**Product**

A multiport insert for the 83 mm open screw cap of a solvent waste carboy, supplied with its tube fittings and vent outlet.

**Who needs it and why**

Laboratories running liquid chromatographs collect waste from several instruments in one carboy. They need closed tube entries, filtered venting, and a carboy swap that doesn't twist or undo the tubes.

**Use**

- Four 1/8 in tubes (3.18 mm, up to 3.25) and three 1/4 in tubes (6.35 mm, up to 6.45) run uncut into the carboy.
- Each tube is fitted and released singly, by fingers.
- Displaced air always leaves through a filter at the side. Its direction can be chosen over at least 120°.

**Fixed interfaces**

- 83B cap and flat gasket: flange 79 to 82 mm across, 4.5 mm thick; centre boss 65 mm across.
- Laboratory spares: 1/4-28 UNF flat-bottom, floor 6.4 to 8.5 mm down, ferrules under 5.2 mm across; 1/2-20 UNF flat-bottom, floor 10 to 12 mm down.
- Filter: 1/4-18 NPT female thread.

**Targets**

- Tight at 0.2 bar in a leak test; normal service is at atmospheric pressure.
- 5 L/min of air at no more than 100 Pa, filter excluded.
- No higher than 70 mm above the gasket, tubes and filter excluded.
- For 30 mm above the flange, everything stays inside the 65 mm circle, so the cap can turn and rise.
- 80 g at most: the kit hangs from its tubes between carboys.
- The vent outlet carries 10 N from the filter and survives a 100 N shove towards the cap's centre without yielding.
- Water, methanol, ethanol and acetonitrile, with their vapours, at 5 to 50 °C.

**Volume and maker**

- 2,000 kits a year.
- A plastics machining and moulding shop; assembly by hand.
- For pipe taps of the filter's size, its smallest usable core drill is 11.75 mm, against the standard's 11.1 mm.

---

**What the carboy asks for**

There is almost no pressure in service. The real loads are the seal thrust at each tube, the filter's 10 N and a 100 N shove on the vent. The tubes must stay still while the cap turns round them. So the cap clamps a separate disc by its flange, and every fitting near the cap stays within the 65 mm circle.

**One thick disc instead of a plate with fittings**

A plate only as thick as the 4.5 mm flange can't itself hold a port floor 10 to 12 mm down. It would need bulkhead fittings, with a locknut and another seal at every tube. I cut the ports directly into a solid disc 13 mm high, with an 81 mm flange and a 65 mm boss.

The disc is PP, which suits the listed liquids. Its volume is about 43 cm³, so it weighs 43 × 0.9 = 39 g. In PTFE it would weigh 43 × 2.2 = 95 g and break the mass limit alone.

**Seven tubes round an open middle**

The four small ports lie at 25.4 mm radius and the three large ones at 22.8 mm. The large nut heads reach 22.8 + 8.2 = 31.0 mm, inside the boss's 32.5 mm. The middle stays free for fingers, because neighbouring large heads are only 2.5 mm apart and must be gripped from inside and outside the ring.

**A vent that leaves sideways**

A horizontal thread in the boss fails at once: the pipe thread is 13.6 mm across and the boss rises only 8.5 mm above the flange. A central vent with a 25 mm arm would end above the port ring and lay the filter across the tubes.

I put the vent near the edge, 22.3 mm out, with a nipple and an elbow above it. The arm's underside is 38.5 mm above the flange, so the cap has its 30 mm of travel. It also clears the highest nut by 11.9 mm.

An elbow screwed straight into the disc would save a piece. Its arm would then have to serve as the spanner for the port joint. The nipple's 15.9 mm hexagon takes that torque, and the elbow is aimed afterwards.

**Sealing a tube that doesn't stop**

The tubes continue into the carboy, so a seal on a tube's end is no use. A ferrule grips the outside instead: its bore seals on the tube and its flat base on the port floor. A hollow nut presses it down.

The nut's cone is 30° a side, against about 12° and 20° on the ferrules. It therefore touches the nose first and closes it by 0.12 mm a side. On a 3.18 mm tube the 3.27 mm bore uses 0.05 mm of that, leaving 0.07 mm of squeeze.

The ferrule must be the stop. Tight, the small nut's head stands 7.8 mm above the boss and the large one's 5.9 mm.

I expect about 290 N from a small nut at 400 N mm, an estimate to be tested. The ferrule bears on 7.3 mm² of floor, so the pressure is 290 / 7.3 = 40 MPa. That is above PP's yield of about 30 MPa: the ferrule beds in, and a new joint needs tightening again after a day. This stays open: before release the small nut needs a lower torque, under about 300 N mm, with its seal tested at that. Widening the seat in the port alone can't bring the pressure below yield. The floor there is 4.6 mm thick.

The large floor is only 1.7 mm thick. At about 200 N its shear is 200 / (π × 8.8 × 1.7) = 4.3 MPa, against about 0.58 × 30 = 17 MPa for PP; creep at 50 °C is to be tested.

**Keeping ferrules on centre**

The small ferrule floats 0.30 mm a side in its 5.4 mm hole, and the nut's mouth gathers 0.34 mm. The large port has a 13 mm relief below its thread, where an 8.6 mm ferrule could lie 2.2 mm off centre. The nut gathers only 0.69 mm. A funnel therefore leads the ferrule into an 8.8 mm recess.

**Nuts by the thousand**

Each year takes 8,000 small nuts and 6,000 large ones, enough for injection moulds. They are acetal: the small nut has only 0.43 mm of wall under the thread root at its tip. Its hoop stress is estimated at 21 to 28 MPa, to be tested, against a yield of 65 MPa.

Two slides form the thread and two core pins the bore. The flutes run along the pull with 0.5° of draft, and a socket in the head evens out the wall.

**Disc, nipple and elbow in the shop**

Moulding the disc would mean a thick section and eight threaded cores for 2,000 pieces. It is turned from 85 mm rod, with a stub left for the mill to grip. The seven tube ports are milled, the vent is drilled and taper-tapped on the drill press, and the gasket face is turned last.

The elbow is a PP moulding. A PP nipple would expand with it and the disc, but would reach its yield under the 100 N shove. The nipple is therefore turned from 20 mm PEEK rod, which costs more; its bore is drilled straight through and its hexagon milled. The elbow needs an unscrewing core for its collar and a plain pin for its outlet, so both bores are straight and drafted.

**The vent joint's short crests**

The 11.75 mm core is 0.65 mm over the standard, so the port's crests are about 0.33 mm short a side. The flanks still wedge, but the gap above the crests needs three wraps of PTFE tape. Each taper joint goes one turn past hand tight, to 5.8 + 1.4 = 7.2 mm, with another turn left for aiming.

**Bought parts and order of assembly**

The ETFE ferrules are catalogue consumables, so a laboratory can replace a leaking one.

1. Screw the taped nipple into the disc by its hexagon.
2. Screw on the elbow and aim it outward, always by tightening.
3. Lay in the ferrules, cones upward.
4. Run the nuts down until they touch.
5. At installation, pass the cap over the elbow and onto the disc before any tube or the filter is fitted. Then fit and tighten the tubes, add the filter and clamp the disc with the cap.

**Check against the brief**

- **Volume, 2,000 a year:** met by the processes chosen; piece cost not costed.
- **Tubes:** met at nominal size only. The largest pass the ferrules with 0.02 mm to spare, and every other bore is wider. Moulding tolerance can use that up, so the supplier must confirm the ferrules' smallest bore.
- **Finger fitting:** missed for a ferrule that has ridden up its tube, which is pushed back down with a pick; otherwise to be tested. The nut must take over from the pick and push the ferrule home as it is run down; whether the nose stays free of the tube until the ferrule lands has to be tested. A small nut needs 400 / 9.4 = 43 N from each of two fingers, and the large heads are close together.
- **Cap interface:** met, with an 81 mm flange, 4.5 mm thick, and a 65 mm boss.
- **Laboratory spares:** met, with floors 8.4 and 11.3 mm down and small ferrules 4.8 mm across.
- **Filter thread:** met by the elbow's 1/4-18 NPT male end.
- **Leak test at 0.2 bar:** to be tested. The vent port is the doubtful joint; first articles need a thread plug gauge and a taped leak test.
- **Air flow:** met by calculation. In the 7.2 mm bore air moves at 2.0 m/s, a velocity head of 2.5 Pa; four such losses make 10 Pa of the 100 allowed.
- **Outlet direction:** met. The bare arm has about 180° clear of the tubes; over 120° a filter up to 29 mm across clears them too, and stays above the cap's 30 mm of travel even when aiming has lowered the elbow by a full turn.
- **Height:** met, 58.2 mm of 70.
- **Room for the cap:** met. Of the fittings the elbow's collar reaches furthest, 31.95 mm from the centre against 32.5 mm. At the boss's root a plain 1 mm blend would reach 33.5 mm, so the blend lies in a groove 1 mm deep in the boss, which leaves 32.5 − 1 − 29.3 = 2.2 mm of wall at the large ports. Whether the cap turns without dragging the disc round is to be tested.
- **Mass:** met, about 63 g of 80. PEEK instead of PP in the nipple's 3.5 cm³ accounts for 3.5 × (1.3 − 0.9) = 1.4 g of it.
- **Filter load:** met for short loads. With the filter's centre 50 mm beyond the outlet, the nipple's thread root sees 10 × 74.2 / 124 mm³ = 6 MPa. The elbow's own thread root, in PP, sees 10 × 57.2 / 106 = 5.4 MPa against about 30. Creep at 50 °C is to be tested.
- **100 N shove:** not yet shown, in the nipple or in its joints. The same root sees 100 × 37.6 / 124 = 30 MPa, because the outlet sits that far above the disc. This is about PP's yield and worse at 50 °C, but a third of PEEK's, about 90 MPa; the notch at the root can use up that margin and must be worked out. The PP threads in disc and elbow have to be tested under the shove, and both taper joints for leaks at 50 °C, where PP expands more than PEEK. Aimed 60° aside, the elbow is also twisted by 100 × 11.8 = 1,180 N mm, against 800 N mm of tightening at the elbow and 900 at the nipple: either may unscrew, so the elbow needs a lock to the disc. Users must handle the kit by the disc.
- **Liquids and temperature:** PP, PEEK and ETFE suit the listed liquids, and the acetal nuts stay outside the seals. Sealing from 5 to 50 °C is to be tested. Chlorinated and hydrocarbon waste would swell the PP and must be kept out.

To the buyer: the model that follows still counts on the pick. This holds up release, because it falls short of the finger fitting you asked for. The small nut's torque and the elbow's missing lock hold it up too.

design.py (build123d, millimetres) builds the pieces and their assembly, and ends with product, the parts list, where each made piece names the folder of its shop programs. Its other words: bodies: what moves as one, the first standing still; joints: a tree, each at 0 in the pose drawn; after: joints that move first; stops: copies that meet at the end of a range; order: each copy with the way it comes from, and how far; show: about six seconds of the product at work; stands: false if it is held, hung or bolted down; mounted: what a wall, door or bench holds; comes_out: pulls right out; part_of: the larger machine; yearly: how many are made in a year; spec: the ratings, loads, sizes and flows of such a product.

FILE: design.py
"""Multiport insert for an 83 mm solvent waste cap, with its tube fittings and vent elbow screwed home."""
from math import ceil, cos, radians, tan
from types import SimpleNamespace as Sizes

from build123d import *


INCH = 25.4
DRAFT = tan(radians(0.5))
HANGING = (Align.CENTER, Align.CENTER, Align.MAX)

# Insert, for an 83B open-top cap
FLANGE_D, FLANGE_H, FLANGE_ROUND = 81, 4.5, 3.2
BOSS_D, INSERT_H, BOSS_ROUND, BOSS_ROOT = 65, 13, 1.5, 1
GROOVE_D, GROOVE_H = BOSS_D - 2 * BOSS_ROOT, 2.5  # keeps the blend at the boss's root out of the cap's way
EDGE_BREAK = 0.3
PORT_CHAMFER = 0.3

# 1/4-28 UNF flat-bottom fitting for 1/8 in tube; an unused port takes a plug with a plain nose 3 long
SMALL = Sizes(
    tube_d=INCH / 8, d=6.35, pitch=INCH / 28, ring_r=25.4, angles=(60, 90, 270, 300),
    shank=12, head_d=9.4, head_h=10.3, head_edge=0.4, socket_d=5,
    flutes=16, flute_r=1, flute_depth=0.2,
    ferrule_d=4.8, ferrule_h=5, base_h=2.4, nose_d=3.7, ferrule_bore=3.27,
    port_depth=8.4, thread_depth=7, tap_drill=5.4, tube_hole=3.3, floor_lead=0.2,
    socket_depth=8, throat_d=3.4, bore_top=13.5, seat_depth=0.8,
)

# 1/2-20 UNF flat-bottom fitting for 1/4 in tube
LARGE = Sizes(
    tube_d=INCH / 4, d=12.7, pitch=INCH / 20, ring_r=22.8, angles=(131, 180, 229),
    shank=13.3, head_d=16.4, head_h=10, head_edge=0.2, socket_d=11,
    flutes=18, flute_r=1, flute_depth=0.6,
    ferrule_d=8.6, ferrule_h=5.3, base_h=2.9, nose_d=6.9, ferrule_bore=6.47,
    port_depth=11.3, thread_depth=5.4, tap_drill=11.5, tube_hole=6.5, floor_lead=0.3,
    socket_depth=7.5, throat_d=6.6, bore_top=13.5, seat_depth=1.4,
)
HEAD_ROOT = 0.7  # blend under a nut's head
BORE_LEAD = 0.1  # chamfer at both ends of a ferrule's bore
SEAT_SLOPE = tan(radians(30))  # a nut's cone is blunter than its ferrule's: it bites at the nose and lets go again
SQUEEZE = 0.12  # a side: the tight nut closes the ferrule's nose on the tube

# Below a large port's thread lie a relief and the tap drill's cone, which leads the ferrule into a recess
RELIEF_D, RELIEF_H, RECESS_D, DRILL_POINT = 13, 4.5, 8.8, 118
FUNNEL_DEPTH = LARGE.thread_depth + RELIEF_H

# 1/4-18 NPT to ASME B1.20.1, at its major diameter: d at a female thread's mouth, hand_tight is L1
VENT = Sizes(
    d=13.62, hand_tight=5.8, taper=1 / 16, pitch=INCH / 18, ring_r=22.3, angles=(0,),
    thread_depth=INSERT_H, tap_drill=11.75,  # over the standard's 11.1, so tape fills above the port's short crests
)
NPT_LENGTH, NPT_CHAMFER = 10.5, 0.8
PORT_WEDGE, COLLAR_WEDGE, AIM = 360, 360, 360  # degrees past hand tight, and what is left to aim the outlet
PORT_ENGAGED, COLLAR_ENGAGED = (VENT.hand_tight + VENT.pitch * wedge / 360 for wedge in (PORT_WEDGE, COLLAR_WEDGE))
NIPPLE_BORE, VENT_BORE, RISER_BORE, DOME_Z = 7.2, 8, 9.5, 0.7
HEX_AF, HEX_H, HEX_CHAMFER = 15.9, 7.5, 15  # across flats, height, degrees
HEX_R = HEX_AF / 2 / cos(radians(30))
ELBOW_D, ELBOW_RISE, ELBOW_ARM, ELBOW_REACH = 15.2, 23.5, 13, 25
HEEL_ROUND, CROOK_ROUND, SHOULDER_ROUND = 2.5, 1, 0.4
ELBOW_FLATS = 15  # narrow side lands on which the heel's blend ends
COLLAR_D, COLLAR_H, COLLAR_ROUND = 19.3, 13, 1
COLLAR_DEPTH, COLLAR_LEAD = 10.5, 0.5

NIPPLE_HALF = HEX_H / 2 + NPT_LENGTH
NIPPLE_Z = INSERT_H - PORT_ENGAGED + NIPPLE_HALF
ELBOW_Z = NIPPLE_Z + NIPPLE_HALF - COLLAR_ENGAGED + ELBOW_RISE


def port_places(port):
    """Centres of the ports of one kind, on the insert's underside."""
    return [Vector(port.ring_r, 0).rotate(Axis.Z, angle) for angle in port.angles]


def floor_z(fitting):
    return INSERT_H - fitting.port_depth


def tip_z(fitting):
    """Height of a tightened nut's tip."""
    return floor_z(fitting) + fitting.ferrule_h - fitting.seat_depth


def throat_z(f):
    """Height above a nut's tip at which its cone meets its bore."""
    return f.seat_depth + ((f.nose_d - f.throat_d) / 2 - SQUEEZE) / SEAT_SLOPE


def male_r(length):
    """Radius of a male pipe thread, so far from its end."""
    return (VENT.d + (length - VENT.hand_tight) * VENT.taper) / 2


def female_r(depth):
    """Radius of a female pipe thread, so far below its mouth."""
    return (VENT.d - depth * VENT.taper) / 2


def point_length(drill_d):
    return drill_d / 2 / tan(radians(DRILL_POINT / 2))


def corner(sketch, *point):
    return sketch.vertices().sort_by_distance(point)[0]


def make_insert():
    with BuildPart() as insert:
        with BuildSketch(Plane.XZ) as section:
            Polygon((0, 0), (FLANGE_D / 2, 0), (FLANGE_D / 2, FLANGE_H), (GROOVE_D / 2, FLANGE_H),
                    (GROOVE_D / 2, FLANGE_H + GROOVE_H - BOSS_ROOT), (BOSS_D / 2, FLANGE_H + GROOVE_H),
                    (BOSS_D / 2, INSERT_H), (0, INSERT_H), align=None)  # flat gasket face below
            fillet(corner(section, FLANGE_D / 2, FLANGE_H), FLANGE_ROUND)
            fillet(corner(section, GROOVE_D / 2, FLANGE_H), BOSS_ROOT)
            fillet(corner(section, BOSS_D / 2, INSERT_H), BOSS_ROUND)
            chamfer(corner(section, FLANGE_D / 2, 0), EDGE_BREAK)
        revolve(axis=Axis.Z)
        for port in (SMALL, LARGE):
            with Locations((0, 0, INSERT_H)), Locations(*port_places(port)):
                CounterSinkHole(port.d / 2, port.d / 2 + PORT_CHAMFER, port.thread_depth, 90)
        with Locations((0, 0, INSERT_H)), Locations(*port_places(VENT)):
            CounterSinkHole(female_r(VENT.thread_depth), VENT.d / 2 + PORT_CHAMFER, counter_sink_angle=90)
            Cone(female_r(VENT.thread_depth), female_r(0), VENT.thread_depth, align=HANGING, mode=Mode.SUBTRACT)
        with Locations((0, 0, INSERT_H)), Locations(*port_places(SMALL)):
            Hole(SMALL.tap_drill / 2, SMALL.port_depth)
        with Locations((0, 0, INSERT_H)), Locations(*port_places(LARGE)):
            Hole(RECESS_D / 2, LARGE.port_depth)
            with Locations((0, 0, -LARGE.thread_depth)):
                Cylinder(RELIEF_D / 2, RELIEF_H, align=HANGING, mode=Mode.SUBTRACT)
            with Locations((0, 0, -FUNNEL_DEPTH)):
                Cone(0, LARGE.tap_drill / 2, point_length(LARGE.tap_drill), align=HANGING, mode=Mode.SUBTRACT)
        for port in (SMALL, LARGE):
            with Locations((0, 0, floor_z(port))), Locations(*port_places(port)):
                CounterSinkHole(port.tube_hole / 2, port.tube_hole / 2 + port.floor_lead, counter_sink_angle=90)
    return insert.part


def make_ferrule(f):
    """Stands on its flat sealing face."""
    bore_r = f.ferrule_bore / 2
    with BuildPart() as ferrule:
        with BuildSketch(Plane.XZ) as section:
            Polygon((bore_r, 0), (f.ferrule_d / 2, 0), (f.ferrule_d / 2, f.base_h),
                    (f.nose_d / 2, f.ferrule_h), (bore_r, f.ferrule_h), align=None)
            chamfer(section.vertices().group_by(Axis.X)[0], BORE_LEAD)
        revolve(axis=Axis.Z)
    return ferrule.part


def make_nut(f):
    """Stands on its tip; the tube enters by the socket in the fluted head."""
    top, head_r, lead = f.shank + f.head_h, f.head_d / 2, f.pitch / 2
    top_r = head_r - f.head_h * DRAFT
    throat_r, socket_r = f.throat_d / 2, f.socket_d / 2 - f.socket_depth * DRAFT
    mouth_r = throat_r + throat_z(f) * SEAT_SLOPE
    bore_r = throat_r + (f.bore_top - throat_z(f)) * DRAFT
    with BuildPart() as nut:
        with BuildSketch(Plane.XZ) as section:
            Polygon((mouth_r, 0), (f.d / 2, 0), (f.d / 2, f.shank), (head_r, f.shank), (top_r, top),
                    (f.socket_d / 2, top), (socket_r, top - f.socket_depth), (bore_r, f.bore_top),
                    (throat_r, throat_z(f)), align=None)
            chamfer(corner(section, f.d / 2, 0), lead)
            chamfer(corner(section, top_r, top), f.head_edge)
            fillet(corner(section, f.d / 2, f.shank), HEAD_ROOT)
        revolve(axis=Axis.Z)
        with Locations((0, 0, f.shank + f.head_h / 2)):
            with PolarLocations(head_r + f.flute_r - f.flute_depth, f.flutes, 180 / f.flutes):
                Cone(f.flute_r, f.flute_r + f.head_h * DRAFT, f.head_h, mode=Mode.SUBTRACT)
    return nut.part


def make_small_ferrule():
    return make_ferrule(SMALL)


def make_large_ferrule():
    return make_ferrule(LARGE)


def make_small_nut():
    return make_nut(SMALL)


def make_large_nut():
    return make_nut(LARGE)


def make_nipple():
    """Its origin is the middle of the hexagon; the upper thread lies in the elbow's collar"""
    root_r = male_r(NPT_LENGTH)
    with BuildPart() as nipple:
        with BuildSketch(Plane.XZ) as section:
            Polygon((NIPPLE_BORE / 2, 0), (root_r + HEX_H / 2 / tan(radians(HEX_CHAMFER)), 0), (root_r, HEX_H / 2),
                    (male_r(0), NIPPLE_HALF), (NIPPLE_BORE / 2, NIPPLE_HALF), align=None)
            chamfer(corner(section, male_r(0), NIPPLE_HALF), NPT_CHAMFER)
        revolve(axis=Axis.Z)
        with BuildSketch():
            RegularPolygon(HEX_R, 6)
        extrude(amount=NIPPLE_HALF, mode=Mode.INTERSECT)
        mirror(about=Plane.XY)
    return nipple.part


def collar_bore():
    """The elbow's female thread and the domed passage above it"""
    r, seat = RISER_BORE / 2, COLLAR_DEPTH - ELBOW_RISE
    neck = seat + female_r(COLLAR_DEPTH) - r
    with BuildPart() as bore:
        with BuildSketch(Plane.XZ):
            with BuildLine():
                Polyline((0, DOME_Z + r), (0, -ELBOW_RISE), (VENT.d / 2 + COLLAR_LEAD, -ELBOW_RISE),
                         (female_r(COLLAR_LEAD), COLLAR_LEAD - ELBOW_RISE), (female_r(COLLAR_DEPTH), seat),
                         (r + (DOME_Z - neck) * DRAFT, neck), (r, DOME_Z))
                CenterArc((0, DOME_Z), r, 0, 90)
            make_face()
        revolve(axis=Axis.Z)
    return bore.part


def outlet_bore():
    """The passage through the elbow's arm"""
    with BuildPart(Plane.YZ.offset(ELBOW_REACH / 2)) as bore:
        Cone(VENT_BORE / 2, VENT_BORE / 2 + ELBOW_REACH * DRAFT, ELBOW_REACH)
    return bore.part


def make_elbow():
    """The axes cross at the origin; the collar points down, the filter's thread along +X."""
    bores = [collar_bore(), outlet_bore()]
    with BuildPart() as elbow:
        with BuildLine(Plane.XZ):
            Polyline((0, -ELBOW_RISE), (0, 0), (ELBOW_ARM, 0))
        with BuildSketch(Plane.XY.offset(-ELBOW_RISE)):
            Circle(ELBOW_D / 2)
            Rectangle(COLLAR_D, ELBOW_FLATS, mode=Mode.INTERSECT)
        sweep(transition=Transition.RIGHT)
        fillet(elbow.edges().filter_by(GeomType.ELLIPSE).filter_by_position(Axis.Z, 0, ELBOW_D), HEEL_ROUND)
        fillet(elbow.edges().filter_by(GeomType.ELLIPSE).filter_by_position(Axis.Z, -ELBOW_D, 0), CROOK_ROUND)
        fillet(elbow.faces().sort_by(Axis.X)[-1].edges(), SHOULDER_ROUND)
        with Locations((0, 0, COLLAR_H / 2 - ELBOW_RISE)):
            Cylinder(COLLAR_D / 2, COLLAR_H)
        fillet(elbow.edges().filter_by(GeomType.CIRCLE).group_by(SortBy.RADIUS)[-1], COLLAR_ROUND)
        fillet(elbow.faces().filter_by(Plane.XY).sort_by(Axis.Z)[-1].inner_wires().edges(), SHOULDER_ROUND)
        with Locations(Plane.YZ.offset(ELBOW_REACH)):
            Cone(male_r(ELBOW_REACH - ELBOW_ARM), male_r(0), ELBOW_REACH - ELBOW_ARM, align=HANGING)
        chamfer(elbow.faces().sort_by(Axis.X)[-1].edges(), NPT_CHAMFER)
        for bore in bores:
            add(bore, mode=Mode.SUBTRACT)
    return elbow.part


if __name__ == "__main__":
    small_ferrule, small_nut = make_small_ferrule(), make_small_nut()
    large_ferrule, large_nut = make_large_ferrule(), make_large_nut()
    assembly = Compound(children=[
        Location() * make_insert(),  # Insert-1
        *[Location((p.X, p.Y, floor_z(SMALL))) * small_ferrule for p in port_places(SMALL)],  # Small ferrule
        *[Location((p.X, p.Y, tip_z(SMALL))) * small_nut for p in port_places(SMALL)],  # Small nut
        *[Location((p.X, p.Y, floor_z(LARGE))) * large_ferrule for p in port_places(LARGE)],  # Large ferrule
        *[Location((p.X, p.Y, tip_z(LARGE))) * large_nut for p in port_places(LARGE)],  # Large nut
        Location((VENT.ring_r, 0, NIPPLE_Z)) * make_nipple(),  # Nipple-1
        Location((VENT.ring_r, 0, ELBOW_Z)) * make_elbow(),  # Elbow-1
    ])


def thread(port, male, start, end):
    return {"male": male, "d": port.d, "pitch": round(port.pitch, 3), "from": list(start), "to": list(end)}


def piece(folder, material, finish, *threads):
    return {"folder": folder, "material": material, "finish": finish, "threads": list(threads)}


def unscrewed(port, length):
    """Degrees that back a thread off by a length."""
    return round(360 * length / port.pitch)


def lifted(port, rise):
    """Degrees, in whole turns, that carry a threaded piece up by more than rise."""
    return 360 * ceil((rise + 1) / port.pitch)


def nut_clear(f):
    return lifted(f, FERRULE_LIFT + f.ferrule_h)


def screw_joint(name, on, at, port, start, end, **more):
    return {"name": name, "type": "screw", "on": on, "moves": name, "at": at, "axis": UP,
            "pitch": round(port.pitch, 3), "range": [start, end], "comes_out": True, **more}


def tube_acts(size, f, n, torque, source):
    """Fitting a tube in port n, finger tight at torque (N mm), and undoing it; off the thread, nut and ferrule ride on the tube."""
    p, out = port_places(f)[n - 1], unscrewed(f, INSERT_H - tip_z(f))
    bite = unscrewed(f, SQUEEZE / SEAT_SLOPE)
    nut, ferrule = f"{size} nut-{n}", f"{size} ferrule-{n}"
    turn = {"joint": f"{size} nut {n}", "grip": nut, "at": [p.X, p.Y, tip_z(f) + f.shank + f.head_h / 2],
            "hold": "Insert-1", "by": [[nut, ferrule], [nut, "Insert-1"]], "source": source}
    return [
        {"act": f"insert {size.lower()} tube through loose nut, ferrule and port", "mate": f"PTFE tube {f.tube_d} mm",
         "at": [p.X, p.Y, tip_z(f) + f.shank + f.head_h], "hold": nut, "by": ["the tube's curl rubs in the bore"],
         "curve": [[0, 0], [20, 1.5], [40, 1.5]], "source": "estimated"},
        {"act": f"push {size.lower()} ferrule down the tube onto its floor with a pick", "joint": f"{size} ferrule {n}",
         "from": FERRULE_LIFT, "to": 0, "grip": ferrule, "at": [p.X, p.Y, floor_z(f) + f.ferrule_h], "hold": "Insert-1",
         "by": ["the tube's curl rubs in the bore"], "curve": [[FERRULE_LIFT, 0.2], [0, 0.2]], "source": "estimated"},
        {"act": f"fitting nut, tighten {size.lower()}", **turn, "from": out, "to": 0,
         "curve": [[out, 5], [bite, 10], [bite / 2, torque / 4], [0, torque]]},
        {"act": f"fitting nut, undo {size.lower()}", **turn, "from": 0, "to": out,
         "curve": [[0, torque / 2], [bite / 2, torque / 8], [bite, 10], [out, 5]]},
    ]


UP = [0, 0, 1]
FERRULE_LIFT = 13
TUBE_PORTS = [(size, f, n, p) for size, f in (("Small", SMALL), ("Large", LARGE)) for n, p in enumerate(port_places(f), 1)]
NIPPLE_OUT, ELBOW_OUT = unscrewed(VENT, PORT_ENGAGED), unscrewed(VENT, COLLAR_ENGAGED)
OUTLET = [VENT.ring_r + ELBOW_REACH - NPT_CHAMFER, 0, ELBOW_Z]

product = {
    "name": "83 mm solvent waste multiport cap kit",
    "yearly": 2000,
    "part_of": "solvent waste carboy with an 83B open-top cap and gasket",
    "stands": False, "mounted": ["Insert-1"],  # the carboy's cap clamps the flange
    "pieces": {
        "Insert": piece("insert", "PP", "white plastic",
                        *[thread(f, False, (p.X, p.Y, INSERT_H), (p.X, p.Y, INSERT_H - f.thread_depth)) for _, f, _, p in TUBE_PORTS],
                        thread(VENT, False, (VENT.ring_r, 0, INSERT_H), (VENT.ring_r, 0, 0))),
        "Small nut": piece("small_nut", "acetal (POM)", "#5f9fe0 plastic",
                           thread(SMALL, True, (0, 0, 0), (0, 0, SMALL.shank - HEAD_ROOT))),
        "Large nut": piece("large_nut", "acetal (POM)", "black plastic",
                           thread(LARGE, True, (0, 0, 0), (0, 0, LARGE.shank - HEAD_ROOT))),
        "Small ferrule": {"bought": "flangeless ferrule for 1/8 in tube, moulded ETFE", "material": "ETFE", "finish": "#e4e410 plastic"},
        "Large ferrule": {"bought": "flangeless ferrule for 1/4 in tube, moulded ETFE", "material": "ETFE", "finish": "clear"},
        "Nipple": piece("nipple", "PEEK", "black plastic",
                        *[thread(VENT, True, (0, 0, s * NIPPLE_HALF), (0, 0, s * HEX_H / 2)) for s in (-1, 1)]),
        "Elbow": piece("elbow", "PP", "black plastic",
                       thread(VENT, False, (0, 0, -ELBOW_RISE), (0, 0, COLLAR_DEPTH - ELBOW_RISE)),
                       thread(VENT, True, (ELBOW_REACH, 0, 0), (ELBOW_ARM, 0, 0))),
    },
    "bodies": {
        "insert": ["Insert-1"], "nipple": ["Nipple-1"], "elbow": ["Elbow-1"],
        **{f"{size} {part} {n}": [f"{size} {part}-{n}"] for size, _, n, _ in TUBE_PORTS for part in ("nut", "ferrule")},
    },
    "joints": [
        # The pipe threads hold by their taper; the installer seals them with PTFE tape
        screw_joint("nipple", "insert", [VENT.ring_r, 0, INSERT_H], VENT, -AIM, lifted(VENT, PORT_ENGAGED),
                    holds_by=["Nipple-1", "Insert-1"]),
        screw_joint("elbow", "nipple", [VENT.ring_r, 0, ELBOW_Z - ELBOW_RISE], VENT, -AIM, lifted(VENT, COLLAR_ENGAGED),
                    holds_by=["Elbow-1", "Nipple-1"]),
        *[screw_joint(f"{size} nut {n}", "insert", [p.X, p.Y, INSERT_H], f, 0, nut_clear(f),
                      holds_by=[f"{size} nut-{n}", f"{size} ferrule-{n}"]) for size, f, n, p in TUBE_PORTS],
        *[{"name": f"{size} ferrule {n}", "type": "slide", "on": "insert", "moves": f"{size} ferrule {n}",
           "at": [p.X, p.Y, floor_z(f)], "axis": UP, "range": [0, FERRULE_LIFT], "comes_out": True,
           "after": {f"{size} nut {n}": nut_clear(f)}} for size, f, n, p in TUBE_PORTS],
    ],
    "stops": [  # a ferrule yields, so its nut can go half a turn further on an undersize tube
        *[{"joint": f"{size} nut {n}", "at": 0, "between": [f"{size} nut-{n}", f"{size} ferrule-{n}"]} for size, _, n, _ in TUBE_PORTS],
        *[{"joint": f"{size} ferrule {n}", "at": 0, "between": [f"{size} ferrule-{n}", "Insert-1"]} for size, _, n, _ in TUBE_PORTS],
    ],
    "order": [
        {"put": ["Insert-1"]},
        {"put": ["Nipple-1"], "from": UP, "travel": 25},
        {"put": ["Elbow-1"], "from": UP, "travel": 35},
        {"put": [f"{size} ferrule-{n}" for size, _, n, _ in TUBE_PORTS], "from": UP, "travel": FERRULE_LIFT},
        {"put": [f"{size} nut-{n}" for size, _, n, _ in TUBE_PORTS], "from": UP, "travel": 25},
    ],
    "show": [
        {"move": {"nipple": lifted(VENT, PORT_ENGAGED)}, "seconds": 1.2},
        {"move": {f"{size} nut {n}": nut_clear(f) for size, f, n, _ in TUBE_PORTS}, "seconds": 1.3},
        {"move": {f"{size} ferrule {n}": FERRULE_LIFT for size, _, n, _ in TUBE_PORTS}, "seconds": 0.6},
        {"move": {f"{size} ferrule {n}": 0 for size, _, n, _ in TUBE_PORTS}, "seconds": 0.6},
        {"move": {f"{size} nut {n}": 0 for size, _, n, _ in TUBE_PORTS}, "seconds": 1.3},
        {"move": {"nipple": 0}, "seconds": 1.4},
    ],
    "spec": {
        "size": [None, FLANGE_D, None], "grams": 63,
        "mates": [["Insert-1", "1/4-28 port"], ["Small nut-1", "1/4-28 fitting"], ["Insert-1", "1/2-20"],
                  ["Large nut-1", "1/2-20"], ["Insert-1", "NPT 1/4"], ["Elbow-1", "NPT 1/4"]],
        "wetted": ["Insert-1", "Nipple-1", "Elbow-1", *[f"{size} ferrule-{n}" for size, _, n, _ in TUBE_PORTS]],
        "meets": ["water", "ethanol", "methanol", "acetonitrile"], "range_c": [5, 50], "bar": 0.2,
        "flows": [{"of": "air", "bar": 0.2, "in": [VENT.ring_r, 0, 1], "out": OUTLET, "bore": 7},
                  # The waste runs inside the user's tubes, which fill these passages
                  *[{"of": "solvent waste", "bar": 0.2, "in": [p.X, p.Y, tip_z(f) + f.shank + f.head_h - 1],
                     "out": [p.X, p.Y, 1], "bore": f.tube_d} for _, f, n, p in TUBE_PORTS if n == 1]],
        "loads": [{"on": "Elbow-1", "newtons": 10, "way": [0, 0, -1], "at": OUTLET},  # the filter
                  {"on": "Elbow-1", "newtons": 100, "way": [-1, 0, 0], "at": OUTLET}],  # a hand
        "acts": [
            *tube_acts("Small", SMALL, 3, 400, "comparable fittings: 340 to 450 N mm"),
            *tube_acts("Large", LARGE, 3, 600, "estimated"),
            {"act": "tape the nipple and screw it in with a spanner", "joint": "nipple", "from": NIPPLE_OUT, "to": 0, "grip": "Nipple-1",
             "at": [VENT.ring_r, 0, NIPPLE_Z], "hold": "Insert-1", "by": [["Nipple-1", "Insert-1"], "taper thread wedging"],
             "curve": [[NIPPLE_OUT, 10], [PORT_WEDGE, 20], [0, 900]], "source": "worked"},
            {"act": "screw elbow onto the taped nipple and aim it by tightening", "joint": "elbow", "from": ELBOW_OUT, "to": 0, "grip": "Elbow-1",
             "at": [VENT.ring_r, 0, ELBOW_Z - ELBOW_RISE + COLLAR_H / 2], "hold": "Nipple-1",
             "by": [["Elbow-1", "Nipple-1"], "taper thread wedging"],
             "curve": [[ELBOW_OUT, 10], [COLLAR_WEDGE, 20], [0, 800]], "source": "worked"},
            {"act": "screw filter on", "mate": "exhaust filter, 1/4 NPT female thread 13.7 x 1.411", "at": OUTLET,
             "hold": "Elbow-1", "by": ["taper thread wedging"], "curve": [[0, 10], [1480, 20], [1840, 800]], "source": "estimated"},
            {"act": "lift", "mate": "83B carboy neck", "grip": "Insert-1", "at": [0, 0, FLANGE_H], "by": ["weight"],
             "curve": [[0, 0.6], [100, 0.6]], "source": "worked"},
        ],
    },
}
